**GPS camera drone for online sale**

**Who and why**
- For hobby flyers who want steady outdoor video without building a drone. Our customer is a brand that sells online, where parcel damage and simple crash repairs turn into returns.
- Product: a brushless four-rotor camera drone with GPS hold and return home, 1080p video and a live picture on a phone.

**Targets**
- 100,000 a year. Retail about $150, factory cost no more than $50.
- Ready to fly: 480 g at most, 90 mm high, 460 mm square with the propellers turning.
- Propellers off, it fits a 300 × 300 mm box tray.
- 15 minutes of hover on one charge, drawing 50 W or less.
- Full thrust at least twice the weight, for wind.
- Belly and lens 12 mm or more above a flat floor.

**Handling**
- Stands on its feet under a 100 N press on the back.
- The battery takes a 50 N push when fitted and a 50 N pull when secured.
- Battery and propellers change without tools. The battery can't connect upside down.
- A broken foot changes with one common hand tool, without opening the body.
- Lights tell nose from tail at dusk.

**Environment and standards**
- Outdoors in dry weather, 0 to 40 °C.
- The battery ships by ordinary parcel, tested to UN 38.3.

**Must fit**
- A microSD card, 11 × 15 × 1 mm, reachable with the battery in place.
- An accessory propeller guard, to be designed later.

**Shop and suppliers**
- The maker has machining, sheet metal, moulding, die casting, board assembly and finishing, with suppliers of carbon fibre, motors, springs, cells, rubber, fasteners and radio modules.

---

**1. Propeller size comes from the hover power**

At the 480 g limit the rotors lift 4.7 N. The ideal power is T^1.5/√(2ρA).
- Four 127 mm propellers (A = 0.051 m²) need 29 W, so 50 W demands 58% overall efficiency. Small motors and propellers don't reach that.
- Four 189 mm propellers (0.112 m²) need 19.5 W, or 39%. I take these.

The rotor axes stand on a 220 mm square. That leaves 31 mm between discs and makes the drone 409 mm square.

**2. Fixed arms in two shells**

Folding arms would add four hinges, four latches and moving leads. The fixed frame measures 257 mm over its outermost lugs and already fits the 300 mm tray, so the arms stay fixed.

Separate arms would put a joint where bending is greatest. Instead, two ABS shells carry body, arms and pods together. The cost target favours this: two large mouldings replace a body with bolted arms. Walls are 1.5 mm. Ten screws from below close the shells, and a lip in a rebate aligns the rims, with ribs in its place along the flanks.

Under 100 N each foot carries 25 N. At 90 mm from the rotor, a front arm sees 25 × 90 = 2,250 N mm. Its section is about 19 × 20 mm. If the halves slide on each other, as two channels of about 140 mm³ together, the stress is roughly 16 MPa. ABS yields near 40 MPa. Gussets at each outer arm screw carry shear between the halves. If the drone rocks on two feet, the stress doubles.

**3. Four direct drives**

Each propeller sits on the bell of a bought 1806 outrunner. There is no gearbox to wear.

| Per rotor | Value |
|---|---|
| Hover | 0.0123 N m at 5,200 rpm, estimated |
| Full speed | 9,600 rpm: 0.0123 × (9,600/5,200)² = 0.042 N m |
| Motor at the controller's 9 A limit | 9 × 5.3 = 48 mN m |
| Motor, continuous | 0.03 N m, so full throttle is for short bursts |
| Full thrust | 1.05 N × 3.4 = 3.6 N |

Two 3 × 6 × 2.5 mm bearings carry the shaft. A clip takes the thrust through a brass shim onto the lower inner ring. Four M2 screws hold each motor to the pod. The bell has 1.1 mm of air at the pod's rim.

The nuts are threaded left-handed on clockwise rotors and right-handed on the others, so running tightens them. An O-ring keeps each nut loaded if the nylon hub shrinks. A lip of the hub reaches 0.2 mm over the nut's foot all round, and stretches 4% as the nut clicks in. So each propeller keeps the nut of its own hand, free to turn.

**4. A drawn battery pack**

15 minutes at 50 W is 12.5 Wh. Two 3.7 V, 1.8 Ah cells give 13.3 Wh. Three smaller cells would cut the current by a third, but add a cell and its balancing; cost decides for two. All four drives at their limit, with the electronics, draw 36.6 A. The 25C cells give 45 A, the rating of connector and protection board too.

The pack slides in at the tail on two rails. A bay over it carries the plug, the flight board and the lock. Ramped pads centre the pack before the six blades meet, and a key beside the blades shuts out an upturned pack. The pack stops on ribs of the bay, 0.3 mm short of the plug's face.

A snap hook strong enough for 50 N would be stiff under a finger, so an acetal turn button holds the pack. A sprung ball holds the button at both ends of a quarter turn. The 50 N pull puts about 14 MPa in its tongue.

**5. Camera, aerials and compass kept apart**

- The lens sits in a short barrel under the chin. The video board lies in the belly with its hot chips facing down, away from the pack, on a finned heat sink over five vents.
- The card enters on the right through a finger dish, and 1.4 mm of it stands past the dish's wall.
- Two WiFi aerials stand in the cheeks; the control aerial crosses the nose.
- GPS hangs under the crown. The compass sits behind it, about 25 mm from the nearest motor supply wires. These run in plus and minus pairs, and the small screws are stainless so that they don't disturb it.

**6. Feet that light up and come off**

Each foot is a clear polycarbonate cone with a rubber tip and its own lamp board. Two screws hold it, and its lamp plug comes down through the pod's floor. The belly stands 14.5 mm above the ground.

**7. Leads**

- Two 14 AWG leads run from the battery plug to the flight board.
- Each arm gets two 22 AWG supply pairs and a throttle wire from one latched plug, then three phase wires to the motor.
- The speed controllers are 54 × 12 mm boards in the arms, over vent slots.
- Combs at the arm screws pinch the leads, and a bridge on each motor base keeps the phase wires off the rotor.

**Making, at 100,000 a year**

- Shells, bay, battery case and camera bezel: injection-moulded ABS. The top shell's cavity is polished. Slides form the lens barrel and the lock's journal. Bosses and ribs are drafted.
- Propellers: moulded PA6, in two hands, with cored hubs whose lips strip from the mould.
- Foot lenses: moulded PC. Foot tips: moulded TPE, whose barb strips from the mould.
- Battery lock: moulded acetal, with its hollows all in the back.
- Cap nuts: cold-formed 6061 aluminium, then tapped in either hand.
- Detent spring: coiled stainless wire with closed ends.
- Flight, speed, lamp and compass boards: FR4, placed by machine.
- Bought: motors, cells, protection board, connector, camera, video and GPS modules, aerials, heat sink, chin light, foam, grommets, rings, ball and screws.

**Assembly**

1. Fit camera, bezel, chin light, video board with heat sink, and aerials in the bottom shell.
2. Lay in each motor with its controller and plug, soldered on the bench. Screw down and press the leads into the combs.
3. Build the bay with plug and flight board; connect the leads and screw it in.
4. Build the feet, plug in their lamps and screw them on.
5. Fit GPS and compass in the top shell, plug them in, and close the shells.
6. Lay a ring in each propeller, press in the nut of its own hand until it clicks, and screw the propellers on.
7. Build the pack and weld its case ultrasonically. Fit spring, ball, lock and screw, turn the lock aside and slide the pack in.

For service, the battery needs a quarter turn of the lock and a foot needs two screws. A motor is soldered to its controller, so that set is replaced whole.

**Check against the brief**

The low-battery landing and the blinking rear lamps belong to the flight board's program and have no shape in the model below; release waits until both are tested.

- 460 mm square: met, 409 mm. Tray: met, 257 mm.
- 90 mm high: met, 39 + 23.5 + 6.5 + 10.5 = 79.5 mm.
- 480 g: not shown. 430 g is an estimate, and the boards are drawn bare; a full sum with their parts and the leads is due before release.
- 50 W hover: to be tested; estimate 7.4 V × 6.2 A = 46 W.
- 15 minutes: to be tested. At 50 W the pack is empty after 16 minutes, so the reserve for flying home is thin. A drone that runs empty falls, so the flight board lands it before that; the charge to hold back has to be tested, and may call for heavier cells.
- Twice the weight in thrust: to be tested; estimate 3.4 times.
- 12 mm clearance: met, 14.5 mm.
- 100 N on the back: to be tested, also rocking on two feet.
- 50 N on the battery, both ways: to be tested. The lock's tongue is far below acetal's yield near 60 MPa, but its screw's hold in the ABS bay has still to be worked out.
- Battery change and upside-down battery: met. The lock turns by hand, and the key, 9.3 mm off centre, finds no slot in an upturned pack.
- Propeller change: to be tested. The nuts need a knurl for fingers, which isn't in the model yet, and running tightens them. With loose nuts both propeller hands would fit every stud, and a wrong swap would tip the drone over at take-off with its blades turning. So each propeller holds its own nut captive but free to turn, and on a wrong motor the thread won't start. The lip's hold on the nut has to be tested too.
- Foot change: met, with one cross-head screwdriver from below. Card access with the battery in place: to be tested, as fingers have only 1.4 mm to grip; if they slip, the socket must push the card out.
- Guard: met as a provision, with two 1.2 mm eyes on each pod.
- Lights: to be tested. All feet glow green, so heading depends on the chin light and on switching front and rear separately. The rear feet blink while the front ones stay lit, so a spare foot still fits any arm.
- GPS, video, heat at 40 °C, flight time at 0 °C and UN 38.3: to be tested. The camera is glued in without damping, so steady video may need a soft mount.
- Parcel damage and crash repair: open. The packed drone needs drop tests. Each arm is half in either shell, so a broken one costs one or both shells; the brand must say whether that will do, or the arms must come off.
- $50 and line capacity: not costed; supplier prices and moulding times must be gathered first. Two shells, two cells and a fixed camera serve the price.
- Weak spot: the front blades pass 46 mm above the lens and up to 120 mm ahead of it. A wide lens will show their tips in its upper corners. This isn't solved: the lens must be narrower, aim lower or sit further forward.

design.py (build123d, millimetres) builds the pieces and their assembly, and ends with product, the parts list, where each made piece names the folder of its shop programs. Its other words: bodies: what moves as one, the first standing still; joins: how the copies of a body hold; joints: a tree, each at 0 in the pose drawn; after: joints that move first; holds_by: the pair that keeps a setting, or hand, or load; stops: copies that meet at the end of a range; followers: pushed along until they touch; springs: their two ends; cables: drawn only; order: each copy with the way it comes from, and how far; show: about six seconds of the product at work; comes_out: pulls right out; yearly: how many are made in a year; spec: the ratings, loads, sizes and flows of such a product; drives: what moves each axis; balances: it walks, flies, swims or balances. Part 1 of 3:

FILE: design.py
"""The nose points to -y, the left side to +x."""

import math
from functools import cache
from itertools import accumulate

from build123d import *


# ---------------------------------------------------------------- airframe
SPAN = 110  # each rotor axis from the middle, in x and in y
FRONT, REAR, TOP, BOTTOM = -1, 1, 1, -1
ON_FLOOR = (Align.CENTER, Align.CENTER, Align.MIN)
WALL = 1.5
RIDGE, FALL = 47, 0.13  # the shells part on two planes that fall outward with the arms
LEAN = 0.05  # draft of the skin at the parting
DRAFT = math.tan(math.radians(0.75))  # bosses and ribs
# Bodies: y, half width, top, belly, taper of the flanks, fullness above and below
HOOD = [(-45, 28, 68, 16, 0.04, 2.6, 2.5), (0, 28.5, 74, 17, 0.24, 3.3, 2.8), (46, 28, 72.5, 18, 0.6, 4.2, 3)]
BACK = [(-28, 24, 68, 20, 0.25, 2.7, 3), (0, 24, 71, 20.5, 0.33, 2.8, 3.2), (30, 23.5, 70.5, 21, 0.48, 2.9, 3.8)]
NOSE, TAIL = (-45, -87.5, 2.35), (30, 56, 4)  # where an end starts to close, its tip, its fullness
# Arms: distance from the rotor axis, half width, top, underside
FRONT_ARM = [(10, 7.6, 39.5, 25.4), (50, 8.5, 45.5, 28), (90, 9.5, 52, 32), (130, 10.8, 60, 35)]
REAR_ARM = [(10, 7.6, 40, 25.4), (50, 8.7, 45.5, 28.5), (90, 10, 51.5, 32.5), (130, 11.5, 62, 37)]
ARM_FULLNESS = 2.8
FRONT_AIM, REAR_AIM = -25, 15  # y at which an arm's axis meets the centre line
FRONT_BLEND, REAR_BLEND = 14, 27  # how far the arms flare into the body
ARM_SECTIONS, FLANK_SECTIONS, SECTION_POINTS = 26, 8, 12
# The hood's bevelled rear edge, in plan at two heights
CREASE_TOP = {43.5: [(0, 47), (12, 46), (18, 39), (22.5, 19), (25, -1), (26, -12), (29.5, -18.5), (38, -22)],
              76: [(0, 44), (7, 43), (10, 38), (13.5, 17), (16, -4), (17.5, -16), (22, -24), (31, -28)]}
CREASE_BELLY = {43.5: [(0, -2), (8, -2), (15, -3), (20, -5), (23.5, -8), (26, -12), (29.5, -18.5), (38, -22)],
                12: [(0, -18), (6, -18), (11, -18.5), (15, -19.5), (18, -21), (21, -23), (25, -26), (33, -29)]}
# Pod: height (None: on the parting), half width, reach of the prow, reach of the tail that runs into the arm
POD_TOP = [(None, 15.5, 16.8, 24), (38, 15.2, 16.2, 21.6), (42, 14.9, 15.7, 18.6), (46, 14.55, 15.1, 16), (50, 14.1, 14.3, 14.3)]
POD_BELLY = [(None, 15.5, 16.8, 24), (28.5, 15.1, 16.3, 23.5), (25, 14.5, 15.6, 22.8)]
POD_RIM, POD_FLOOR, POD_RIM_R = POD_TOP[-1][0], POD_BELLY[-1][0], 0.8
LUG_ANGLE, LUG_REACH, LUG_W, LUG_UP, LUG_DOWN, LUG_HOLE = 48, 18.4, 3.4, 2.5, 3.5, 1.2  # two eyes on each pod, for the pins of a propeller guard
SADDLE = [(14, 7, 46), (17, 7, 43.6), (20, 6.9, 42.2), (24, 6.7, 41.8), (28, 6.5, 41.6)]  # the blend from pod to arm: distance from the rotor axis, half width, top
LENS_Y, LENS_Z, BARREL_D, BARREL_BORE = -85, 22, 14, 11.2
CHIN_Y, CHIN_L, CHIN_W, CHIN_Z, CHIN_R = -50, 46, 21, 14.5, 4  # the housing of camera and heat sink

# ---------------------------------------------------------------- inside the shells
PILOT, CLEAR, BOSS_D, WELL_D, WELL_WALL, WELL_FLOOR = 1.6, 2.3, 4.2, 4.4, 1.1, 1.5  # for 2 mm tapping screws
RIB = 0.9
ARM_SCREWS = [(32, 33.5, 2), (103, 43, 4)]  # along each arm: place, height at which well and boss meet, height of the collar that centres the boss
COLLAR_PLAY, COLLAR_LEAD = 0.2, 0.25
ARM_GUSSET = 7  # the outer screw carries the shear between an arm's halves: its boss and well are braced along the arm
NOSE_SCREW = (14, -67, 49, 2)
# The lip on the bottom shell's rim and its rebate in the top shell: depth under the skin, height over the parting
LIP, REBATE = [(0.72, -0.3), (1.42, -0.3), (1.42, 1.2), (1.05, 1.2)], [(0.59, -0.3), (2.4, -0.3), (2.4, 1.4), (0.95, 1.4)]
LIP_FROM = 32  # nearer the middle than this the flanks lean in, and ribs take the lip's place
FLANK_RIBS, RIB_DEPTH, RIB_RISE = (-24, -4, 8), 1.6, 1.8
# A comb crosses the arm at each screw and pinches the leads; a rib of the top shell shuts it. Its top, and its slots: across the arm, width, floor
COMBS = [(38, [(4.3, 1.3, 33.8), (-4.3, 1, 35.6)]), (48.4, [(4.7, 1.5, 43.6), (-4.7, 1.5, 43.6)])]
SEAT_Z, SEAT_T, CUP_L, CUP_W = 39, 1.6, 17.6, 21.6  # the motor's seat, a cup that is open below
MOTOR_HOLES = [(6, 0), (-6, 0), (0, 8), (0, -8)]  # 1806 motor base: M2, pairs 12 and 16 apart
SHAFT_RELIEF = 7
FOOT_SCREWS, FOOT_POST, LAMP_WIRE = (-11.8, 18.8), 8.2, (13.2, 4.4, 5.6)  # the slot passes the lamp's JST SH plug, 4 x 2.8
ESC_AT, ESC_Z, ESC_L, ESC_W, ESC_T, ESC_HOLES = 71, 38.8, 54, 12, 1, (-23.5, 23.5)
ARM_VENTS, ARM_VENT_L = [(60, -2), (60, 2)], 16  # under each speed controller
RAIL_X, RAIL_FROM, RAIL_TO, RAMP_FROM, RAMP_SLOPE = 14.5, -37, 50, 42, 0.13  # rails and sill fall away toward the mouth
VIDEO_Y, VIDEO_Z, VIDEO_W, VIDEO_L, VIDEO_HOLES = -40, 23, 25, 34, [(9.8, -6), (-9.8, 11)]
CHIP_T, SINK_Y, SINK_W, SINK_L, SINK_H, SINK_FINS = 1.1, -42, 14, 26, 5, 7  # processor and radio face down, away from the battery
CARD_Y, CARD_MOUTH, CARD_Z, CARD_DEPTH = -49, 18, VIDEO_Z + 1.85, 12.3  # a microSD card, 11 x 15 x 1, goes in on the right and stands 2.7 out of its socket
CARD_SLOT, DISH_W, DISH_TOP, DISH_WALL = (11.5, 1.4), 17, 29.5, 1.1
VENTS, VENT_Y, VENT_W, VENT_L = (-6, -3, 0, 3, 6), -44, 1.7, 21  # under the heat sink
LIGHT_Y, LIGHT_Z = -62, 18.7
ANTENNA_D, ANTENNA_L, WIFI_AT, CRADLE_H = 3.4, 26, (17, -59.5, 42), 7  # 5 GHz half-wave dipoles, upright in the cheeks
RADIO_L, RADIO_H, RADIO_T, RADIO_AT, RADIO_FORKS = 35, 9, 0.8, (0, -75, 42.5), 10  # the 2.4 GHz dipole, across the nose
GPS_Y, GPS_HOLES, COMPASS_Y, COMPASS_HOLES, CROWN_Z = -7, (-13, 13), 33, (-8, 8), 64.5
COMPASS_W, COMPASS_L, COMPASS_T = 14, 22, 1

# ---------------------------------------------------------------- battery and its bay
PACK_W, PACK_H, PACK_L, PACK_R, PACK_WALL = 36, 19.5, 97, 2.5, 1.1
PACK_Z, PACK_FRONT = 26.8, -39
PACK_MID, PACK_REAR = PACK_Z + PACK_H / 2, PACK_FRONT + PACK_L
PACK_PLAY, PACK_HEADROOM = 0.3, 0.5
GUIDE_PLAY, GUIDE_L, GUIDE_RAMP, ROOF_GUIDES = (0.05, 0.3), 9, 7, 13  # pads centre the pack before its blades meet: their play beside and above it
TONGUE_T, TONGUE_H, DIRECTOR_H = 0.5, 0.4, 0.3  # the tongue locates the lid in the tray's rebate; its sharp ridge starts the ultrasonic weld
WELD_TRAVEL = DIRECTOR_H / 2  # the lid stands on its ridge, and sinks so far as this melts
CELL_W, CELL_L, CELL_T, CELL_Y = 31.5, 84, 7.7, 14
PAD_T = PACK_H - 2 * PACK_WALL - 2 * CELL_T  # 3 mm foam, squeezed
SOCKET_W, SOCKET_H, SOCKET_L = 21, 7.5, 7  # blade connector, 6 ways at 3 mm pitch
BLADES, BLADE_PITCH, BLADE_T, BLADE_H, BLADE_L = 6, 3, 0.8, 4.5, 5
SLOT_PLAY, SLOT_LEAD = (0.25, 0.5), 0.4  # beside and above a blade: more than the pack has, so that no blade carries it
PLUG_L, PLUG_EARS, PLUG_KEY, PLUG_GAP = 8, 13.5, 9.3, 0.3  # the pack stops on the bay, short of the plug's face
GRIP_W, GRIP_OUT, GRIP_T, GRIP_DROP, GRIP_RIBS, GRIP_RIB_H = 22, 11, 2, 5.2, (4.4, 7.2, 10), 0.8
BAY_WALL, BAY_NOSE, BAY_END, BAY_SIDE_END, BAY_ROOF_END = 1.2, -49, 47, 50.5, 55.5
BAY_IN, BAY_UNDER = PACK_W / 2 + PACK_PLAY, PACK_Z + PACK_H + PACK_HEADROOM
BAY_TOP = BAY_UNDER + BAY_WALL
BAY_SCREWS, BAY_EAR_Z, BAY_EAR_T, BAY_GUSSET = [(23, -33), (23, 29)], 39, 1.5, 6
PLUG_FACE = PACK_FRONT - PLUG_GAP
PLUG_Y = PLUG_FACE - PLUG_L / 2
LOCK_Z, LOCK_Y, LOCK_BOSS, LOCK_BOSS_L, LOCK_PLATE = 52.5, PACK_REAR + 0.3, 6, 7, 1.6
JOURNAL_D, LOCK_T, LOCK_R, LOCK_L, LOCK_TIP, LOCK_PLAY, LOCK_TURN = 5, 3.5, 5.5, 9.5, 3.75, 0.1, 90  # the screw seats on the journal and leaves the lock free
STOP_AT, STOP_ANGLE, STOP_R, STOP_H = 135, 40, 3.7, 1.8  # a lug of the bay ends the quarter turn both ways
LOCK_RIBS, LOCK_RIB_FROM, LOCK_RIB_H, CROSS_RIBS, CROSS_RIB_H = (-2.2, 2.2), 23, 6, (29, 49), 3
DETENT_R, DETENT_AT, BALL_D, BALL_SINK, DETENT_BOSS = 6.6, -25, 3, 0.8, 5.4  # a ball drops into a dimple of the lock at both ends of its turn
SPRING_D, SPRING_WIRE, SPRING_COILS, SPRING_FREE, SPRING_L = 2.9, 0.45, 8, 9.6, 7.6  # 6 N, and 8.4 N between the dimples
DETENT = Vector(DETENT_R, 0).rotate(Axis.Z, DETENT_AT)
BALL_UP = LOCK_PLAY + BALL_SINK - BALL_D / 2  # its centre, from the face of the lock's plate
SPRING_SEAT = BALL_UP - BALL_D / 2 - SPRING_L
MAIN_Y, MAIN_Z, MAIN_W, MAIN_L, MAIN_T = -11, 53, 35, 64, 1.2
MAIN_HOLES, MAIN_HOLE_D = [(x, y) for x in (-13.5, 13.5) for y in (-28, 28)], 4
DAMPER_D, DAMPER_BORE, DAMPER_T = 6, 3, 1.5  # as squeezed by the shoulder screw, from 1.8
FOAM_CAP, FOAM_POCKET, FOAM_AT = (6.6, 8, 4), (4.2, 5.2, 1.8), (-7.6, 5.8)  # the pocket clears the barometer and its port

# ---------------------------------------------------------------- motor 1806: 12 slots, 14 magnets; heights from its seat
BASE_D, BASE_T, TUBE_D, TUBE_H = 21, 3.5, 8, 15.5
STATOR_D, STATOR_H, STATOR_Z, SLOTS, TOOTH_W = 18, 6, 8, 12, 1.5
MAGNETS, MAGNET_T, MAGNET_W, AIR_GAP = 14, 1.5, 3.4, 0.2
BELL_D, BELL_SKIRT, BELL_JOINT, BELL_EDGE, BELL_TOP, BELL_HUB, SPOKES, SPOKE_W = 23, 6, 16, 18.5, 23.5, 11, 6, 2.8
SHAFT_D, STUD_D, STUD_PITCH, STUD_TOP = 3, 5, 0.8, 35.5
BEARING_D, BEARING_W, BEARING_SPLIT = 6, 2.5, 4.2  # MR63ZZ
CLIP_GROOVE, CLIP_D, CLIP_T = 2.3, 6, 0.6  # DIN 6799
SHIM_D, SHIM_T, END_PLAY = 4, 0.3, 0.05  # the shim leads the thrust from the clip into the inner ring alone
CLIP_Z = -SHIM_T - END_PLAY - CLIP_T
SERRATIONS, SERRATION = 24, 0.25  # on the propeller's seat
LEAD_WAY, LEAD_BRIDGE = (4.4, 7.7), (3.3, 4.5, 0.9)  # the leads leave under a bridge of the base: the way's width and inner end; the bridge's underside, top and width

# ---------------------------------------------------------------- propeller and nut; heights from the bell's top
HUB_D, HUB_H, HUB_WAIST, NUT_SINK = 13.6, 9, 5.2, 2.5
HUB_CORE_R, HUB_CORE_D, HUB_CORE_H = 4.3, 1.9, 4.4
GRIP_CORD, GRIP_GROOVE = 1, (7.6, 0.8)  # an O-ring under the nut keeps it loaded when the hub shrinks or creeps
# Blade: radius, leading edge ahead and its height, trailing edge behind and its height, thickness
BLADE = [(4, 4, 5.2, 4, 5.2, 4.2), (9, 4.9, 6.2, 5.2, 3.8, 3), (15, 6.6, 6.8, 8.2, 0.9, 2.2), (22, 7.8, 7, 11, -1.2, 1.9), (32, 8.2, 7.1, 10.8, -0.2, 1.7),
         (47, 7.5, 7.1, 9.2, 1.8, 1.5), (63, 6.2, 7, 7.4, 3.5, 1.3), (79, 4.6, 6.9, 5.5, 4.9, 1.15), (94.5, 3, 6.8, 3.8, 5.8, 1)]
BLADE_SHARES = [0, 0.1, 0.28, 0.52, 0.77, 1]  # of the chord
BLADE_EDGE, CAMBER = 0.6, 0.04  # the edges keep a land
NUT_D, NUT_H, NUT_THREAD, NUT_HOLE, NUT_DEPTH, NUT_POINT, NUT_CHAMFER = 9.5, 10.5, 7, 4.2, 8.3, 0.3, 0.4
NUT_FOOT, NUT_LIP = (10.2, 0.8), 9.8  # a lip of the hub clicks over the nut's foot, so that a propeller keeps the nut of its own hand
# Rotor: name, side, end, sense (1: anticlockwise from above), angle of the blades
ROTORS = [("front left", 1, FRONT, -1, 51), ("front right", -1, FRONT, 1, 128), ("rear right", -1, REAR, -1, 49), ("rear left", 1, REAR, 1, 132)]

# ---------------------------------------------------------------- foot: height, half width, reach of prow and tail
FOOT = [(2.2, 4.6, 4.6, 4.8), (9, 7.4, 7.7, 7.9), (16, 10.3, 11, 12), (23, 13, 14.2, 15.8)]
FIN, FIN_T = [(2.4, 4.9), (9, 9.2), (16, 12.3), (23.2, 13.4)], 1.2  # a rib down each side of the foot: height, reach
FOOT_WALL, FLANGE_T, FLANGE_INSET = 1.3, 2, 0.4
TIP_D, TIP_STEM, TIP_H = 7.6, 5.6, 6
LAMP_Z, LAMP_T, LAMP_L, LAMP_W, LAMP_X, LAMP_SCREW, LAMP_PILOT = 22, 1, 17, 14, 1, 6, 1.7
BEZEL_PROUD, BEZEL_L, LENS_D, LENS_L, HOLDER = 0.5, 4, 8.6, 5, 8.6

# ---------------------------------------------------------------- where the leads land, in each board's own x and y
MAIN_BATTERY = {"+": (-3.5, -28.5), "-": (3.5, -28.5)}
MAIN_DRIVE, MAIN_LAMP = (14, 15.5), (14.2, 10)  # mirrored to each corner: the mouth of a drive's socket under the board, a lamp's socket on top
DRIVE_PINS, DRIVE_PITCH, DRIVE_DEPTH = ["near -", "near +", None, "throttle", "far +", "far -"], 2, 7  # Molex Pico-Lock 2.0, keyed and latched, 5 A a contact
MAIN_SOCKETS = {"gps": (-4.7, 28), "compass": (4.7, 28), "video": (14.2, 0), "light": (-14.2, 0)}
MAIN_RADIO, MAIN_BAROMETER = (13.6, 16.4), (-7.6, 6.5)
ESC_LEADS = {"-": (24, 4.2), "+": (21.2, 4.2), "throttle": (18.8, 4.4)}  # the supply comes twice, a pair at each edge
ESC_PHASES = [(x, 0) for x in (-19, -11.8, -4.6)]
LAMP_SOCKET = (-4.8, 0)
COMPASS_SOCKET, GPS_SOCKET, VIDEO_SOCKET, VIDEO_AERIALS = (0, -2.5), (7, -12.5), (9, -14.2), [(2.2, -6), (-2.2, -6)]
BATTERY_D, POWER_D, PHASE_D, SIGNAL_D, COAX_D, BEND = 3.4, 1.5, 1.3, 0.7, 1.13, 3.1
# The wires' ways from the flight board to the inner comb of a left arm: the x to which each leaves its socket, then its corners. A pair goes to the near slot, a pair to the far one
SHOULDER = {FRONT: {"near -": [18.5, (21, -41.5, 48)], "near +": [19.5, (25.5, -41, 45)], "throttle": [19, (23, -35.5, 52.5)],
                    "far +": [22, (23.5, -33.5, 47.5)], "far -": [23.5, (25, -32.5, 45.5)], "lamp": [(19, -24.5, 59), (23, -37.5, 55.5)]},
            REAR: {"near -": [18.5, (19, 22, 51), (22, 34.5, 47)], "near +": [20, (18, 15.5, 49), (23.5, 30.5, 51.5)], "throttle": [18, (19.5, 12.5, 52), (23.5, 33, 52.5)],
                   "far +": [19.5, (19.5, 10, 49.5), (23, 25.5, 47.5)], "far -": [19.5, (20.5, 8, 47.5), (21.5, 22.5, 45)], "lamp": [(15, 19.5, 59), (27.5, 38.5, 54)]}}
COMB_RUN = 5  # a wire runs straight so far before a comb
# Along an arm, before and after the outer comb: the three phases, and the lamp's pair, whose half turn in the motor's cup lets the foot be unplugged
PHASE_WAYS = [(33.6, (47.2, 4.4, 34.6), (14.2, 1.2, 38.4)), (33.6, (47.2, 5.2, 33.2), (18.2, 0, 37.2)), (32.8, (49, 3.7, 31.6), (21, -1, 35.2))]  # each begins with its height under the controller
LAMP_WAY = [(88, -4.4, 46.8), (44, -3.2, 41.4)], [(13.5, -1.5, 33), (13.5, 0.5, 24), (7.5, 3.4, 24), (4, 6, 27.5), (-3.8, 6, 32)]


# ================================================================ the skin
def parting(x):
    return RIDGE - FALL * abs(x)


def row_at(rows, s):
    """The sizes between the rows, on one smooth curve through them all."""
    s = min(max(s, rows[0][0] - 25), rows[-1][0] + 15)
    shares = [math.prod((s - b[0]) / (a[0] - b[0]) for b in rows if b is not a) for a in rows]
    return [sum(k * r[i] for k, r in zip(shares, rows)) for i in range(1, len(rows[0]))]


def off_section(across, x, z, beyond, closing, half, top, belly, taper, full_top, full_belly, full_end):
    """How far a point lies outside a rounded section; beyond is its way into a rounded end of length closing."""
    w = z - parting(math.hypot(x, 4))
    high, n = (top - z + w, full_top) if w > 0 else (z - w - belly, full_belly)
    rise = abs(w) / high
    half *= math.exp(-taper * rise) if w > 0 else 1
    size = (((abs(across) / half) ** n + rise ** n) ** (full_end / n) + (beyond / closing) ** full_end) ** (1 / full_end) + 1e-9
    return math.hypot(across, w, beyond) * (1 - 1 / size) + LEAN * abs(z - parting(x)) / (1 + rise * rise)


def arm_way(end):
    """From a left rotor axis toward the body; end is -1 at the front and 1 at the rear."""
    return Vector(-SPAN, (FRONT_AIM if end < 0 else REAR_AIM) - end * SPAN).normalized()


@cache
def skin(end):
    """How far a point lies outside the hood with the front arms (-1), or the back with the rear arms (1), blends included."""
    rows, arm, blend, (start, tip, full) = (HOOD, FRONT_ARM, FRONT_BLEND, NOSE) if end < 0 else (BACK, REAR_ARM, REAR_BLEND, TAIL)
    dx, dy, _ = arm_way(end)

    def off(x, y, z):
        x = abs(x)
        a = off_section(x, x, z, max(end * (y - start), 0), abs(tip - start), *row_at(rows, y), full)
        s, u = (x - SPAN) * dx + (y - end * SPAN) * dy, (x - SPAN) * dy - (y - end * SPAN) * dx
        b = off_section(u, x, z, max(s - 112, 0), 14, *row_at(arm, s), 0, ARM_FULLNESS, ARM_FULLNESS, 2.2)
        return min(a, b) - max(1 - abs(a - b) / blend, 0) ** 3 * blend / 6
    return off


def meet(off, start, way):
    """Where a ray from inside meets the skin."""
    (x, y, z), (u, v, w) = start, way.normalized()
    near, far = 0, 2
    while off(x + u * far, y + v * far, z + w * far) < 0:
        near, far = far, far + 4
    for _ in range(17):
        t = (near + far) / 2
        near, far = (t, far) if off(x + u * t, y + v * t, z + w * t) < 0 else (near, t)
    return Vector(x + u * t, y + v * t, z + w * t)


def on_parting(x, y):
    return Vector(x, y, parting(x))


def normal(off, p, step=0.05):
    x, y, z = p
    return Vector(off(x + step, y, z) - off(x - step, y, z), off(x, y + step, z) - off(x, y - step, z), off(x, y, z + step) - off(x, y, z - step)).normalized()


def outward(off, p):
    """Square to the outline, in the parting."""
    f = lambda u, v: off(*on_parting(p.X + u, p.Y + v))
    n = Vector(f(0.05, 0) - f(-0.05, 0), f(0, 0.05) - f(0, -0.05)).normalized()
    return Vector(n.X, n.Y, -FALL * n.X)


def outline(off, p, sense, done):
    """Follows the edge of the parting from p, a millimetre a step; gives the point at any share of its length."""
    points = [p]
    while not done(p):
        n = outward(off, p)
        q = p + Vector(-n.Y, n.X) * sense - n * 3
        points.append(p := meet(off, on_parting(q.X, q.Y), n))

    def at(share):
        k = min(int(share * (len(points) - 1)), len(points) - 2)
        return points[k] + (points[k + 1] - points[k]) * (share * (len(points) - 1) - k)
    return at


@cache
def stations(end):
    """Where the sections stand, each a point under the crown and points on the outline: across arm and shoulder, then along the flank."""
    off, way, hub = skin(end), arm_way(end), Vector(SPAN, end * SPAN)
    aim, crown, waist, last = (FRONT_AIM, -45, -18, 49) if end < 0 else (REAR_AIM, 26, -2, -26)
    first = hub + way * 11
    edge = lambda sense: meet(off, on_parting(first.X, first.Y), Vector(-way.Y, way.X, FALL * way.Y) * sense)
    to_end, to_flank = outline(off, edge(-end), end, lambda p: p.X < 0.5), outline(off, edge(end), -end, lambda p: end * (p.Y - waist) < 0)
    fan = []
    for k in range(ARM_SECTIONS + 1):
        t = 1 - (1 - k / ARM_SECTIONS) * (1 - 0.55 * k / ARM_SECTIONS)
        p = first + (Vector(0, aim) - first) * t + Vector(0, crown - aim) * t ** 5
        fan.append((on_parting(p.X, p.Y), to_end(t) if t < 1 else on_parting(0, to_end(1).Y), to_flank(t)))
    start, flank = fan[-1][2].Y, [fan[-1][::2]]
    for k in range(1, FLANK_SECTIONS + 1):
        t = k / FLANK_SECTIONS
        p = on_parting(0, start + (last - start) * t)
        flank.append((on_parting(0, crown + (last - crown) * t), meet(off, p, Vector(1, 0, -FALL))))
    return fan, flank


@cache
def skin_line(end, side, foot, edge):
    """Points of the skin, with their normals, from the crown over foot down to the outline."""
    off, foot = skin(end), Vector(foot)
    up, out = meet(off, foot, Vector(0, 0, side)) - foot, Vector(edge) - foot
    turns = [math.pi / 2 * (1 - k / SECTION_POINTS) * (1 - 0.25 * k / SECTION_POINTS) for k in range(SECTION_POINTS + 1)]
    points = [meet(off, foot, out * math.cos(t) + up * math.sin(t)) for t in turns]
    return [(p, normal(off, p)) for p in points[:-1]] + [(points[-1], outward(off, points[-1]))]


def section(end, side, depth, foot, edge, square=None):
    """The line that lies depth under the skin; square keeps it in one plane."""
    flat = lambda n: n if square is None else n - square * n.dot(square)
    points = [p - flat(n) * depth for p, n in skin_line(end, side, tuple(foot), tuple(edge))]
    points[-1] = on_parting(points[-1].X, points[-1].Y)
    return points


def spline(points):
    return Edge.make_spline(points, parameters=list(range(len(points))))


@cache
def half_body(end, side, depth=0):
    """The hood or the back with its two arms, above (1) or below (-1) the parting, lofted depth under the skin."""
    fan, flank = stations(end)
    pairs = []
    for k, (foot, a, b) in enumerate(fan):
        square = None if k else arm_way(end)
        pairs.append([section(end, side, depth, foot, a, square), section(end, side, depth, foot, b, square)])
    along = [pairs[-1][1], *(section(end, side, depth, *f, Vector(0, 1, 0) if f is flank[-1] else None) for f in flank[1:])]
    faces = Shell.make_loft([Wire([spline(a[::-1]), spline(b)]) for a, b in pairs]).faces() + Shell.make_loft([Wire([spline(a)]) for a in along]).faces()
    corners = [(pairs[0][0][-1], pairs[0][1][-1]), (along[-1][-1], on_parting(0, along[-1][-1].Y)), (on_parting(0, along[-1][-1].Y), pairs[-1][0][-1])]
    arm_end, body_end, ridge = (Edge.make_line(*c) for c in corners)
    rim = [e for f in faces for e in f.edges() if all(abs((e @ t).Z - parting((e @ t).X)) < 1e-3 for t in (0, 0.5, 1))]
    faces += [Face(Wire([*rim, arm_end, body_end, ridge])), Face(Wire([spline(pairs[0][0][::-1]), spline(pairs[0][1]), arm_end]))]
    cap = [spline(along[-1]), body_end]
    solid = Solid(Shell([*faces, *(f.mirror(Plane.YZ) for f in faces), Face(Wire([*cap, *(e.mirror(Plane.YZ) for e in cap)]))]))
    return solid if solid.volume > 0 else Solid(solid.wrapped.Reversed())


def ahead_of_crease(side, depth):
    """All that lies in front of the hood's rear edge."""
    levels = []
    for z, plan in (CREASE_TOP if side == TOP else CREASE_BELLY).items():
        plan = [Vector(*p, z) for p in plan]
        along = [Vector(1, 0), *((b - a).normalized() for a, b in zip(plan, plan[2:])), Vector(1, 0)]
        levels.append([p + Vector(t.Y, -t.X) * depth * 1.05 for p, t in zip(plan, along)])
    wires = []
    for share in (-0.5, 1.05):
        edge = [a + (b - a) * share for a, b in zip(*levels)]
        steps = [0, *accumulate(math.sqrt((b - a).length) for a, b in zip(levels[0], levels[0][1:]))]
        line = Edge.make_spline([Vector(-p.X, p.Y, p.Z) for p in edge[:0:-1]] + edge, parameters=[-s for s in steps[:0:-1]] + steps)
        _, y, z = edge[-1]
        wires.append(Wire([line, *Wire.make_polygon([line @ 1, (150, y, z), (150, -150, z), (-150, -150, z), (-150, y, z), line @ 0], False).edges()]))
    return Solid.make_loft(wires, True)


def arm_frame(end, side=1):
    """On the floor under a rotor, with x along the arm toward the body."""
    way = arm_way(end)
    return Location(Plane((side * SPAN, end * SPAN), (side * way.X, way.Y), (0, 0, 1)))


def on_arms(*spots):
    """The places, on all four arms, of spots (along, across)."""
    return [(arm_frame(end, side) * Pos(spot)).position for _, side, end, *_ in ROTORS for spot in spots]


def egg(half, prow, tail, place):
    """The outline of a pod or foot: round, with a ridge at the prow and drawn out at the tail; place sets each point."""
    def point(k, side):
        t = math.pi * k / 16
        r = half + (prow - half) * max(1 - t / 1.2, 0) ** 2 + (tail - half) * math.sin(t / 2) ** 30
        return place(-r * math.cos(t), side * r * math.sin(t))
    return Wire([spline([point(k, -1) for k in range(16)] + [point(k, 1) for k in range(16, -1, -1)])])


def pod(end, side, depth):
    rows, wires = POD_TOP if side == TOP else POD_BELLY, []
    for k, (z, *sizes) in enumerate(rows):
        tilt, level = (1 - k / (len(rows) - 1)) ** 1.5, z or parting(SPAN)
        if depth and k == len(rows) - 1:
            level += depth if side == BOTTOM else 0.2  # a floor below, open above

        def place(x, y):
            p = (arm_frame(end) * Pos(x, y)).position
            return Vector(p.X, p.Y, level + tilt * FALL * (SPAN - p.X))
        wires.append(egg(*(v - depth for v in sizes), place))
    return Solid.make_loft(wires)


def rim_rounds():
    """What the rounding takes off the outer edge of each pod's rim."""
    r = POD_TOP[-1][1] + 0.1
    a, b, c = (r - POD_RIM_R - 0.2, POD_RIM + 0.02), (r, POD_RIM - POD_RIM_R), (r + 2, POD_RIM - POD_RIM_R - 2)
    with BuildPart(mode=Mode.PRIVATE) as corner:
        with BuildSketch(Plane.XZ):
            with BuildLine():
                RadiusArc(a, b, 1.3 * POD_RIM_R)
                Polyline(b, c, (c[0], POD_RIM + 1), (a[0], POD_RIM + 1), a)
            make_face()
        revolve(axis=Axis.Z)
    return [corner.part.moved(arm * Rot(0, 0, 90)) for arm in ARMS]


def saddle(end, depth):
    """The blend in which the top of a pod runs out on its arm."""
    wires = []
    for s, half, top in SADDLE:
        foot = parting(SPAN) + 5.5
        arc = [(arm_frame(end) * Pos(s - depth, (half - depth) * math.cos(t) ** 0.8 * way, foot + (top - depth - foot) * math.sin(t) ** 0.8)).position
               for way, turns in ((1, (0, 25, 55, 90)), (-1, (55, 25, 0))) for t in map(math.radians, turns)]
        wires.append(Wire([spline(arc), Edge.make_line(arc[-1], arc[0])]))
    return Solid.make_loft(wires)


def both_sides(*shapes):
    return [*shapes, *(s.mirror(Plane.YZ) for s in shapes)]


def tapered_block(at, length, width, radius, z_tip, z_root, slope=LEAN):
    """A block with round corners, length along x, that has these sizes at its tip and grows toward its root."""
    block = rib((-length / 2, 0), (length / 2, 0), z_tip, z_root, width, slope)
    return block.fillet(radius, [e for e in block.edges() if abs((e % 0.5).Z) > 0.5]).moved(at)


@cache
def airframe(side, depth=0):
    """Body, arms and pods on one side of the parting as one solid; with depth, the room inside."""
    hood = half_body(FRONT, side, depth) & ahead_of_crease(side, depth)
    others = [half_body(REAR, side, depth), *both_sides(pod(FRONT, side, depth), pod(REAR, side, depth))]
    if side == TOP:
        others += both_sides(saddle(FRONT, depth), saddle(REAR, depth))
    else:
        others.append(tapered_block(Pos(0, CHIN_Y), CHIN_W - 2 * depth, CHIN_L - 2 * depth, CHIN_R - depth, CHIN_Z + depth, CHIN_Z + 16, 0.1))
    return hood.fuse(*others).solid()


def skin_height(side, x, y):
    """Height of the outside over or under a place on the body or an arm."""
    return meet(skin(FRONT if y < -15 or side == TOP and abs(x) < 8 else REAR), on_parting(x, y), Vector(0, 0, side)).Z


# ================================================================ features that the mouldings share
def pin(at, d, z0, z1):
    """A plain round, for holes."""
    return Solid.make_cylinder(d / 2, abs(z1 - z0), Plane((*tuple(at)[:2], min(z0, z1))))


def boss(at, d, z_tip, z_root, slope=DRAFT):
    """A drafted round, d across at its tip."""
    long = abs(z_root - z_tip)
    return Solid.make_cone(d / 2, d / 2 + long * slope, long, Plane((*tuple(at)[:2], z_tip), (1, 0, 0), (0, 0, z_root - z_tip)))


def pilot(at, z_mouth, z_end, d=PILOT):
    """The cored hole of a 2 mm tapping screw."""
    return boss(at, d + 0.05 - 0.02 * abs(z_end - z_mouth), z_end, z_mouth, 0.01)


def rib(a, b, z_tip, z_root, thick=RIB, slope=DRAFT):
    """A drafted plate from a to b in plan."""
    a, b = Vector(*tuple(a)[:2]), Vector(*tuple(b)[:2])
    high, long, way = abs(z_root - z_tip), (b - a).length, (b - a).normalized()
    up, grow = Vector(0, 0, z_root - z_tip).normalized(), abs(z_root - z_tip) * slope
    across = way.cross(up)
    return Solid.make_wedge(long, high, thick, -grow, -grow, long + grow, thick + grow, Plane(a - across * thick / 2 + Vector(0, 0, z_tip), way, across))


def along_y(d0, d1, y0, y1, z, x=0):
    plane = Plane((x, y0, z), (1, 0, 0), (0, y1 - y0, 0))
    return Solid.make_cylinder(d0 / 2, abs(y1 - y0), plane) if d0 == d1 else Solid.make_cone(d0 / 2, d1 / 2, abs(y1 - y0), plane)


def block(x, y, z):
    """Between two values on each axis."""
    return Solid.make_box(*(abs(b - a) for a, b in (x, y, z)), Plane((min(x), min(y), min(z))))


def prism(corners, way):
    return Solid.extrude(Face(Wire.make_polygon(corners)), way)


def fork(side):
    """A rib with a slot in which the radio's antenna stands."""
    at, across = Vector(RADIO_AT) + (side * RADIO_FORKS, 0), Vector(0, RADIO_T / 2 + 1.5)
    return rib(at - across, at + across, at.Z, CHIN_Z) - rib(at - (2, 0), at + (2, 0), at.Z - RADIO_H / 2, at.Z + 1, RADIO_T + 0.2, 0.03)


def cradle():
    """A slit tube in which a WiFi antenna stands; its lead leaves by the slit."""
    at, seat = Vector(WIFI_AT), WIFI_AT[2] - ANTENNA_L / 2
    tube = boss(at, ANTENNA_D + 2.2, seat + CRADLE_H, CHIN_Z) - boss(at, ANTENNA_D + 0.1, seat, seat + CRADLE_H + 1)
    return tube - rib(at + (0.9, 0), at - (5, 0), CHIN_Z - 1, seat + CRADLE_H + 1, COAX_D + 0.4)


def shell_screws():
    """Where well and boss meet, and the height of the collar there, for each screw that closes the shells."""
    x, y, z, collar = NOSE_SCREW
    return [(p + Vector(0, 0, level), high) for s, level, high in ARM_SCREWS for p in on_arms((s, 0))] + [(Vector(side * x, y, z), collar) for side in (1, -1)]


def collar_bore(at, high):
    r, lead = BOSS_D / 2 + COLLAR_PLAY, COLLAR_LEAD
    return turned((0, 0), (r, 0), (r + 0.03, high - 3 * lead), (r + lead, high), (r + lead + 0.1, high + 5), (0, high + 5)).moved(Pos(at))


def combs(side):
    """Across each arm at its screws: the bottom shell's have slots for the leads, and the top shell's shut them."""
    found = []
    for arm in ARMS:
        at = lambda *p: (arm * Pos(p)).position
        for (s, level, _), (top, slots) in zip(ARM_SCREWS, COMBS):
            half = slots[0][0] + 4
            plate = rib(at(s, -half), at(s, half), top + 0.3 * (side == TOP), level + side * 16)
            found.append(plate if side == TOP else plate.cut(*(rib(at(s - 1, u), at(s + 1, u), floor, top + 1, wide) for u, wide, floor in slots)))
    return found


def along_rim(outline, short):
    """Strips of this section along arms, pods and nose; they end short of each corner of the rim."""
    rim = max(airframe(BOTTOM).faces().filter_by(lambda f: f.geom_type == GeomType.PLANE and f.center().X > 0), key=lambda f: f.area)
    strips = []
    for edge in rim.edges().filter_by(lambda e: e.length > 40 and (e @ 0.5).X > 1):
        ends = [short + (7 if edge.length < 50 and p.X < SPAN else 0) for p in (edge @ 0, edge @ 1)]
        inside = [k for k in range(int(edge.length) + 1) if (p := edge @ (k / edge.length)).X > LIP_FROM or p.Y < NOSE[0]]
        start, stop = inside[0] + ends[0], inside[-1] - ends[1]
        count, sections = round((stop - start) / 3), []
        for share in ((start + (stop - start) * k / count) / edge.length for k in range(count + 1)):
            way = rim.normal_at().cross(edge % share)
            sections.append(Wire.make_polygon([edge @ share + way * depth + (0, 0, rise) for depth, rise in outline]))
        strips.append(Solid.make_loft(sections))
    return both_sides(*strips)


def arm_gussets(side):
    s, level, collar = ARM_SCREWS[0]
    return [rib(a, b, level + (collar + 0.4 if side == TOP else -1), level + side * 12) for a, b in zip(on_arms((s - ARM_GUSSET, 0)), on_arms((s + ARM_GUSSET, 0)))]


def lug_frames():
    return [arm_frame(end) * Rot(0, 0, 180 + turn) for end in (FRONT, REAR) for turn in (-LUG_ANGLE, LUG_ANGLE)]


def lugs(side):
    """The halves of the guard's eyes, drafted from the parting."""
    found = []
    for frame in lug_frames():
        wires, root, eye = [], POD_TOP[0][1] - 0.9, LUG_REACH - LUG_W / 2
        for rise in (0, LUG_UP if side == TOP else LUG_DOWN):
            half = LUG_W / 2 - LEAN * rise
            plan = [(frame * Pos(p)).position for p in ((eye, -half), (root, -half), (root, half), (eye, half), (eye + half, 0))]
            *flanks, nose = [on_parting(p.X, p.Y) + Vector(0, 0, side * rise) for p in plan]
            wires.append(Wire([*Wire.make_polygon(flanks, False).edges(), Edge.make_three_point_arc(flanks[-1], nose, flanks[0])]))
        found.append(Solid.make_loft(wires, True))
    return both_sides(*found)


def lug_holes():
    return both_sides(*(pin((frame * Pos(LUG_REACH - LUG_W / 2, 0)).position, LUG_HOLE, POD_FLOOR, POD_RIM) for frame in lug_frames()))


def battery_mouth(side, length=20):
    """The notch in the tail of a shell."""
    half, lean = BAY_IN + 0.1, LEAN * PACK_H
    with BuildPart(mode=Mode.PRIVATE) as mouth:
        with BuildSketch(Plane.XZ.offset(-BAY_END)) as outline:
            if side == BOTTOM:
                Polygon((-half, PACK_Z - PACK_PLAY), (half, PACK_Z - PACK_PLAY), (half + lean, RIDGE + 2), (-half - lean, RIDGE + 2), align=None)
                fillet(outline.vertices().group_by(Axis.Y)[0], PACK_R)
            else:
                Polygon((-half - lean, PACK_MID + 5), (half + lean, PACK_MID + 5), (half + lean - 0.35, BAY_TOP + 0.2), (0.35 - half - lean, BAY_TOP + 0.2), align=None)
                add([arch(LOCK_BOSS + 0.6, BAY_TOP - 1), arch(DETENT_BOSS + 0.6, BAY_TOP - 1, DETENT)])
        extrude(amount=-length)
    return mouth.part


def sill_ramp():
    """It leads a pack that is offered low or tilted onto the rails."""
    half, end = PACK_W / 2 - PACK_R + 0.5, RAMP_FROM + 20
    return prism([(-half, RAMP_FROM - 2, PACK_Z + 2 * RAMP_SLOPE), (-half, end, PACK_Z - 20 * RAMP_SLOPE), (-half, end, PACK_Z + 1), (-half, RAMP_FROM - 2, PACK_Z + 1)], (2 * half, 0, 0))


def beside_card(x, half, top, slope=LEAN):
    """On the right, all that lies further out than x at the card's height, up to top; it widens downward by slope."""
    levels = [(-(x + LEAN * (z - CARD_Z)), half + slope * (top - z), z) for z in (CHIN_Z, top)]
    return Solid.make_loft([Wire.make_polygon([(u, CARD_Y - v, z), (u, CARD_Y + v, z), (-CARD_MOUTH - 7.8, CARD_Y + v, z), (-CARD_MOUTH - 7.8, CARD_Y - v, z)]) for u, v, z in levels], True)


def card_housing(grow=DISH_WALL):
    """The wall between the card's socket and the finger dish."""
    return beside_card(CARD_MOUTH + 0.2, DISH_W / 2 + grow, DISH_TOP + grow)


def card_way():
    """The finger dish, the funnel to the slot, and the room for the socket behind it."""
    (wide, high), wall = CARD_SLOT, CARD_MOUTH + 0.2
    funnel = Solid.make_loft([Wire.make_polygon([(-x, CARD_Y + side * (wide / 2 + flare + LEAN * (CARD_Z + high / 2 - z)), z) for side, z in
                                                 ((-1, CHIN_Z), (1, CHIN_Z), (1, CARD_Z + high / 2 + flare), (-1, CARD_Z + high / 2 + flare))])
                              for x, flare in ((wall - 1, 0), (wall + 0.4, 0), (wall + DISH_WALL + 0.3, 0.9))], True)
    socket = block((-wall - 1, -CARD_MOUTH + 4), (CARD_Y - 6.6, CARD_Y + 6.6), (VIDEO_Z - 0.2, CARD_Z + high / 2))
    return [beside_card(wall + DISH_WALL, DISH_W / 2, DISH_TOP), funnel & card_housing(), socket - card_housing()]


def arch(wide, z_foot, at=Vector()):
    """The outline, across y, of a boss that carries the battery lock or its detent; at is its place as the lock sees it."""
    x, z, r = -at.X, LOCK_Z + at.Y, wide / 2
    flare, top = LEAN * (z - z_foot), Edge.make_three_point_arc((x + r, z), (x, z + r), (x - r, z))
    return Face(Wire([top, *Wire.make_polygon([(x - r, z), (x - r - flare, z_foot), (x + r + flare, z_foot), (x + r, z)], False).edges()]))


def locating_ribs():
    """Ribs on the flanks of the bottom shell that reach into the top shell."""
    spots = [(end, meet(skin(end), on_parting(0, y), Vector(1, 0, -FALL))) for y in FLANK_RIBS for end in [FRONT if y < -15 else REAR]]
    return both_sides(*(rib(p, p - outward(skin(end), p) * (WALL + RIB_DEPTH), p.Z + RIB_RISE, p.Z - 22) for end, p in spots))


def barrel_bore():
    return along_y(BARREL_BORE, BARREL_BORE - 0.3, LENS_Y, LENS_Y + 14.5, LENS_Z)


def motor_cups(grow):
    """The cups under the motor seats; grow 0 is their hollow."""
    return [tapered_block(arm_frame(end, side), CUP_L + 2 * grow, CUP_W + 2 * grow, 8 + grow, SEAT_Z - SEAT_T * (1 - grow / WELL_WALL), POD_FLOOR - 1, DRAFT) for _, side, end, *_ in ROTORS]


def wells(grow):
    """The wells in which the shell screws' heads lie; grow 0 is their hollow."""
    return [boss(p, WELL_D + 2 * grow, p.Z + high * (grow == WELL_WALL) - WELL_FLOOR * (1 - grow / WELL_WALL), CHIN_Z - 1) for p, high in shell_screws()]


# ================================================================ mouldings
def make_top_shell():
    bosses = [(p, p.Z) for p, _ in shell_screws()]
    bosses += [(Vector(0, y + dy), CROWN_Z) for y, holes in ((GPS_Y, GPS_HOLES), (COMPASS_Y, COMPASS_HOLES)) for dy in holes]
    roof_ribs = [rib((-26, y), (26, y), z, 80) for y, z in ((-52, 62), (-34, 66.5), (15, 68.5))]
    inside = [boss(p, BOSS_D, z, 80) for p, z in bosses] + roof_ribs + arm_gussets(TOP) + combs(TOP)
    reach = airframe(TOP, WALL / 2) + airframe(BOTTOM, WALL + 0.2)
    with BuildPart() as shell:
        add([airframe(TOP), *lugs(TOP)])
        add(airframe(TOP, WALL), mode=Mode.SUBTRACT)
        add(along_rim(REBATE, 2), mode=Mode.SUBTRACT)
        add((reach & inside[0].fuse(*inside[1:])).solids())
        add([pilot(p, z, min(skin_height(TOP, p.X, p.Y) - WALL - 0.4, z + 12)) for p, z in bosses], mode=Mode.SUBTRACT)
        add([*lug_holes(), *rim_rounds()], mode=Mode.SUBTRACT)
        add(battery_mouth(TOP), mode=Mode.SUBTRACT)
    return shell.part


def make_bottom_shell():
    posts = [(p, ESC_Z) for p in on_arms(*((ESC_AT + x, 0) for x in ESC_HOLES))]
    posts += [(Vector(x, VIDEO_Y + y), VIDEO_Z) for x, y in VIDEO_HOLES]
    posts += [(Vector(side * x, y), BAY_EAR_Z) for x, y in BAY_SCREWS for side in (1, -1)]
    foot_posts = on_arms(*((x, 0) for x in FOOT_SCREWS))
    inside = [boss(p, BOSS_D, z, CHIN_Z) for p, z in posts] + [boss(p, BOSS_D, POD_FLOOR + FOOT_POST, POD_FLOOR) for p in foot_posts]
    inside += [rib(a, b, POD_FLOOR + FOOT_POST - 0.5, POD_FLOOR, 3.6) for a, b in zip(on_arms((-CUP_L / 2 - 0.4, 0)), on_arms((-POD_TOP[0][2], 0)))]
    inside += both_sides(*(rib((x, y + 1.2), (x, y + BAY_GUSSET), BAY_EAR_Z - 0.5, CHIN_Z) for x, y in BAY_SCREWS))
    inside += [boss((0, LIGHT_Y), 5.4, LIGHT_Z, CHIN_Z), *motor_cups(WELL_WALL), *wells(WELL_WALL), *arm_gussets(BOTTOM), *combs(BOTTOM), *locating_ribs()]
    inside += both_sides(rib((RAIL_X, RAIL_FROM), (RAIL_X, RAIL_TO + 6), PACK_Z, CHIN_Z))  # the battery slides on these
    inside += [fork(1), fork(-1), *both_sides(cradle()), card_housing()]
    inside.append(rib((-3, LENS_Y + 16), (3, LENS_Y + 16), LENS_Z - HOLDER / 2 - 0.05, CHIN_Z))  # carries the camera
    reach = airframe(BOTTOM, WALL / 2) + airframe(TOP, WALL + 0.2)
    with BuildPart() as shell:
        add([airframe(BOTTOM), *lugs(BOTTOM), along_y(BARREL_D, BARREL_D + 0.5, LENS_Y, LENS_Y + 14, LENS_Z)])
        add(airframe(BOTTOM, WALL), mode=Mode.SUBTRACT)
        add((reach & inside[0].fuse(*inside[1:])).solids())
        add(along_rim(LIP, 2.4))
        add([*motor_cups(0), *wells(0), *(collar_bore(*screw) for screw in shell_screws())], mode=Mode.SUBTRACT)
        holes = [pin(p, CLEAR, p.Z - 2, p.Z + 1) for p, _ in shell_screws()]
        holes += [pin(p, CLEAR, SEAT_Z - 2, SEAT_Z + 1) for p in on_arms(*MOTOR_HOLES)] + [pin(p, SHAFT_RELIEF, SEAT_Z - 2, SEAT_Z + 1) for p in on_arms((0, 0))]
        holes += [pilot(p, z, min(max(skin_height(BOTTOM, p.X, p.Y) + WALL + 0.6, z - 10), z - 4.6)) for p, z in posts]
        holes += [pilot(p, POD_FLOOR, POD_FLOOR + FOOT_POST - 1.2) for p in foot_posts]
        holes += [tapered_block(arm * Pos(LAMP_WIRE[0], 0), *LAMP_WIRE[1:], 1.2, POD_FLOOR - 1, POD_FLOOR + 3, DRAFT) for arm in ARMS] + [pin((0, LIGHT_Y), 3.2, CHIN_Z - 1, LIGHT_Z + 1)]
        holes += [tapered_block(Pos(x, VENT_Y), VENT_W, VENT_L, 0.7, VIDEO_Z - 1, CHIN_Z, 0) for x in VENTS]
        holes += [tapered_block(arm * Pos(spot), ARM_VENT_L, VENT_W, 0.7, ESC_Z - 4, POD_FLOOR, 0) for arm in ARMS for spot in ARM_VENTS]
        holes += [barrel_bore(), battery_mouth(BOTTOM), *lug_holes()]
        add(holes, mode=Mode.SUBTRACT)
        for opening in (sill_ramp(), *card_way()):
            add(opening, mode=Mode.SUBTRACT)
    return shell.part


def blade_rows(count=19):
    """The blade's sizes at even steps, on smooth curves through its rows."""
    radii = [row[0] for row in BLADE]
    curves = [Edge.make_spline([(row[0], row[i]) for row in BLADE], parameters=radii) for i in range(1, 6)]
    steps = [radii[0] + (radii[-1] - radii[0]) * k / (count - 1) for k in range(count)]
    return [(r, *(c.geom_adaptor().Value(r).Y() for c in curves)) for r in steps]


def blade_line(row, sense, rise):
    """Points across a blade from its leading edge; rise 1 is the back, 0 the middle and -1 the face."""
    r, ahead, z_lead, behind, z_trail, thick = row
    points = []
    for t in BLADE_SHARES:
        swell = math.sin(math.pi * t ** 0.65) ** 0.8 if 0 < t < 1 else 0
        z = z_lead + (z_trail - z_lead) * t + CAMBER * (ahead + behind) * 4 * t * (1 - t)
        points.append(Vector(r, sense * (ahead - (ahead + behind) * t), z + rise * (BLADE_EDGE + (thick - BLADE_EDGE) * swell) / 2))
    return points


def nut_room():
    """The hollow in the hub's top; its lip lies over the nut's foot and leaves the nut free to turn."""
    (foot, high), seat, lip = NUT_FOOT, HUB_H - NUT_SINK, NUT_LIP / 2
    r, top = foot / 2 + 0.1, seat + high + 0.3
    return turned((0, seat), (r, seat), (r, top), (lip, top + r - lip), (lip, HUB_H - 0.7), (lip + 0.4, HUB_H), (lip + 0.4, HUB_H + 1), (0, HUB_H + 1))


def propeller(sense):
    """7.4 x 4 inch, two blades; sense 1 lifts when it turns anticlockwise."""
    sections = []
    for row in blade_rows():
        back, face = blade_line(row, sense, 1), blade_line(row, sense, -1)[::-1]
        sections.append(Wire([Edge.make_spline(back, parameters=BLADE_SHARES), Edge.make_line(back[-1], face[0]),
                              Edge.make_spline(face, parameters=[1 - t for t in BLADE_SHARES[::-1]]), Edge.make_line(face[-1], back[0])]))
    blade, r = Solid.make_loft(sections), HUB_D / 2
    with BuildPart() as prop:
        with BuildSketch(Plane.XZ):
            Polygon((0, 0), (r - 0.6, 0), (r, HUB_WAIST), (r - 0.2, HUB_H), (0, HUB_H), align=None)
        revolve(axis=Axis.Z)
        add([blade, blade.rotate(Axis.Z, 180)])
        add([pin((0, 0), STUD_D + 0.1, 0, HUB_H), nut_room()], mode=Mode.SUBTRACT)
        add(pin((0, 0), GRIP_GROOVE[0], HUB_H - NUT_SINK - GRIP_GROOVE[1], HUB_H), mode=Mode.SUBTRACT)
        with PolarLocations(HUB_CORE_R, 6):  # these core the hub
            Cylinder(HUB_CORE_D / 2, HUB_CORE_H, align=ON_FLOOR, mode=Mode.SUBTRACT)
    return prop.part


def make_propeller_a():
    return propeller(-1)


def make_propeller_b():
    return propeller(1)


def foot_cone(depth):
    rows = [(FOOT[0][0] + depth, *row_at(FOOT, FOOT[0][0] + depth)), *FOOT[1:-1], (z := FOOT[-1][0] + (FLANGE_T + 0.2 if depth else 0.3), *row_at(FOOT, z - 1.5 * bool(depth)))]
    return Solid.make_loft([egg(*(v - depth * 1.1 for v in sizes), lambda x, y: Vector(x, y, z)) for z, *sizes in rows])

def foot_fins():
    edge = spline([Vector(-FIN_T, reach, z) for z, reach in FIN])
    other = edge.mirror(Plane.XZ)
    outline = Face(Wire([edge, Edge.make_line(edge @ 1, other @ 1), other, Edge.make_line(other @ 0, edge @ 0)]))
    return Solid.extrude(outline, (2 * FIN_T, 0, 0)) & rib((0, -POD_FLOOR), (0, POD_FLOOR), 0, POD_FLOOR, FIN_T)


def make_foot_lens():
    under, prow = POD_FLOOR - FLANGE_T, (FOOT_SCREWS[0], 0)
    inside = [boss(prow, WELL_D + 2, POD_FLOOR, FOOT[1][0]), boss((LAMP_SCREW, 0), BOSS_D, LAMP_Z, FOOT[0][0])]
    inside += [rib((-2.5, side * 4.6), (-2.5, side * 14), LAMP_Z, FOOT[0][0], 1) for side in (1, -1)]  # they carry the lamp board
    with BuildPart() as foot:
        add(Solid.make_loft([egg(*(v - FLANGE_INSET - less for v in POD_BELLY[-1][1:]), lambda x, y: Vector(x, y, z)) for z, less in ((under, 0.5), (POD_FLOOR, 0))], True))
        add([foot_cone(0), foot_fins()])
        add(foot_cone(FOOT_WALL), mode=Mode.SUBTRACT)
        add((foot_cone(FOOT_WALL / 2) & inside[0].fuse(*inside[1:])).solids())
        add(boss(prow, WELL_D - 0.3, under, 0), mode=Mode.SUBTRACT)
        add([*(pin((x, 0), CLEAR, under - 1, POD_FLOOR) for x in FOOT_SCREWS), pilot((LAMP_SCREW, 0), LAMP_Z, LAMP_Z - 11, LAMP_PILOT), pin((0, 0), TIP_STEM, 0, TIP_H)], mode=Mode.SUBTRACT)
    return foot.part


def make_foot_tip():
    seat = FOOT[0][0]
    with BuildPart() as tip:
        with BuildSketch(Plane.XZ) as outline:
            Polygon((0, 0), (TIP_D / 2 - 0.6, 0), (TIP_D / 2, seat), (TIP_STEM / 2, seat), (TIP_STEM / 2, seat + FOOT_WALL), (TIP_STEM / 2 + 0.4, seat + FOOT_WALL + 0.3),
                    (TIP_STEM / 2 - 0.2, TIP_H), (1.3, TIP_H), (1.1, seat), (0, seat), align=None)
            fillet(outline.vertices().group_by(Axis.Y)[0].sort_by(Axis.X)[-1], 1.5)
        revolve(axis=Axis.Z)
    return tip.part


def make_camera_bezel():
    """Along z, with its face at z = 0."""
    r = BARREL_BORE / 2
    with BuildPart() as bezel:
        with BuildSketch(Plane.XZ):
            Polygon((LENS_D / 2 + 0.1, 0), (r + 0.2, 0), (r + 0.3, -BEZEL_PROUD), (r - 0.1, -BEZEL_PROUD), (r - 0.17, -BEZEL_L + 0.3), (r - 0.4, -BEZEL_L),
                    (LENS_D / 2 + 0.15, -BEZEL_L), (LENS_D / 2 + 0.1, -1), (LENS_D / 2 - 0.5, -1), align=None)
        revolve(axis=Axis.Z)
    return bezel.part


def bay_room():
    """Under the bay's roof, open toward the tail."""
    return tapered_block(Pos(0, BAY_NOSE + BAY_WALL + PACK_L), 2 * BAY_IN, 2 * PACK_L, 0.8, BAY_UNDER, BAY_EAR_Z - 1, DRAFT)


def lock_pocket(grow=0):
    """It cores the lock's boss from below."""
    return tapered_block(Pos(0, LOCK_Y - LOCK_BOSS_L / 2 - 0.2), LOCK_BOSS - 2.6 + 2 * grow, LOCK_BOSS_L - 3 + 2 * grow, 0.6, LOCK_Z - 2 + grow, BAY_UNDER - 0.5)


def lock_bores():
    """For the lock's screw, and for the ball and its spring."""
    return [along_y(PILOT - 0.1, PILOT + 0.1, LOCK_Y - LOCK_BOSS_L + 1.3, LOCK_Y + 5, LOCK_Z),
            along_y(BALL_D + 0.05, BALL_D + 0.2, LOCK_Y + SPRING_SEAT, LOCK_Y + 1, LOCK_Z + DETENT.Y, -DETENT.X)]


def sector(r0, r1, start, angle, high):
    """Part of a ring about z."""
    return Solid.revolve(Face(Wire.make_polygon([(r0, 0, 0), (r1, 0, 0), (r1, 0, high), (r0, 0, high)])), angle, Axis.Z).rotate(Axis.Z, start)


def pack_guides():
    """Ramped pads on the bay's walls and roof."""
    side, top, start, end = PACK_W / 2 + GUIDE_PLAY[0], PACK_Z + PACK_H + GUIDE_PLAY[1], PACK_FRONT + 2, PACK_FRONT + GUIDE_L
    wall, lean = BAY_IN + 0.3, DRAFT * (BAY_UNDER - BAY_EAR_Z)
    pad = prism([(x + lean, y, BAY_EAR_Z) for x, y in ((side, start), (side, end), (wall, end + GUIDE_RAMP), (wall, start))], (-lean, 0, BAY_UNDER - BAY_EAR_Z + 0.3))
    rail = prism([(ROOF_GUIDES, y, z) for y, z in ((start, top), (end, top), (end + GUIDE_RAMP, BAY_UNDER + 0.2), (start, BAY_UNDER + 0.2))], (1.5, 0, 0))
    return both_sides(pad, rail)


def lock_ribs():
    """Two ribs lead the lock's moment to two cross ribs, and these to the bay's walls and screws."""
    end = LOCK_Y - LOCK_BOSS_L + 1.5
    slope = prism([(-LOCK_R, y, z) for y, z in ((LOCK_RIB_FROM, BAY_UNDER), (LOCK_RIB_FROM, BAY_TOP + 2), (CROSS_RIBS[1] - 4, BAY_TOP + LOCK_RIB_H), (end + 1, BAY_TOP + LOCK_RIB_H), (end + 1, BAY_UNDER))], (2 * LOCK_R, 0, 0))
    return [rib((x, LOCK_RIB_FROM + 0.2), (x, end), BAY_TOP + LOCK_RIB_H + 1, BAY_TOP - 0.5, BAY_WALL) & slope for x in LOCK_RIBS] + \
        [rib((-BAY_IN + 0.6, y), (BAY_IN - 0.6, y), BAY_TOP + CROSS_RIB_H, BAY_TOP - 0.5, BAY_WALL) for y in CROSS_RIBS]
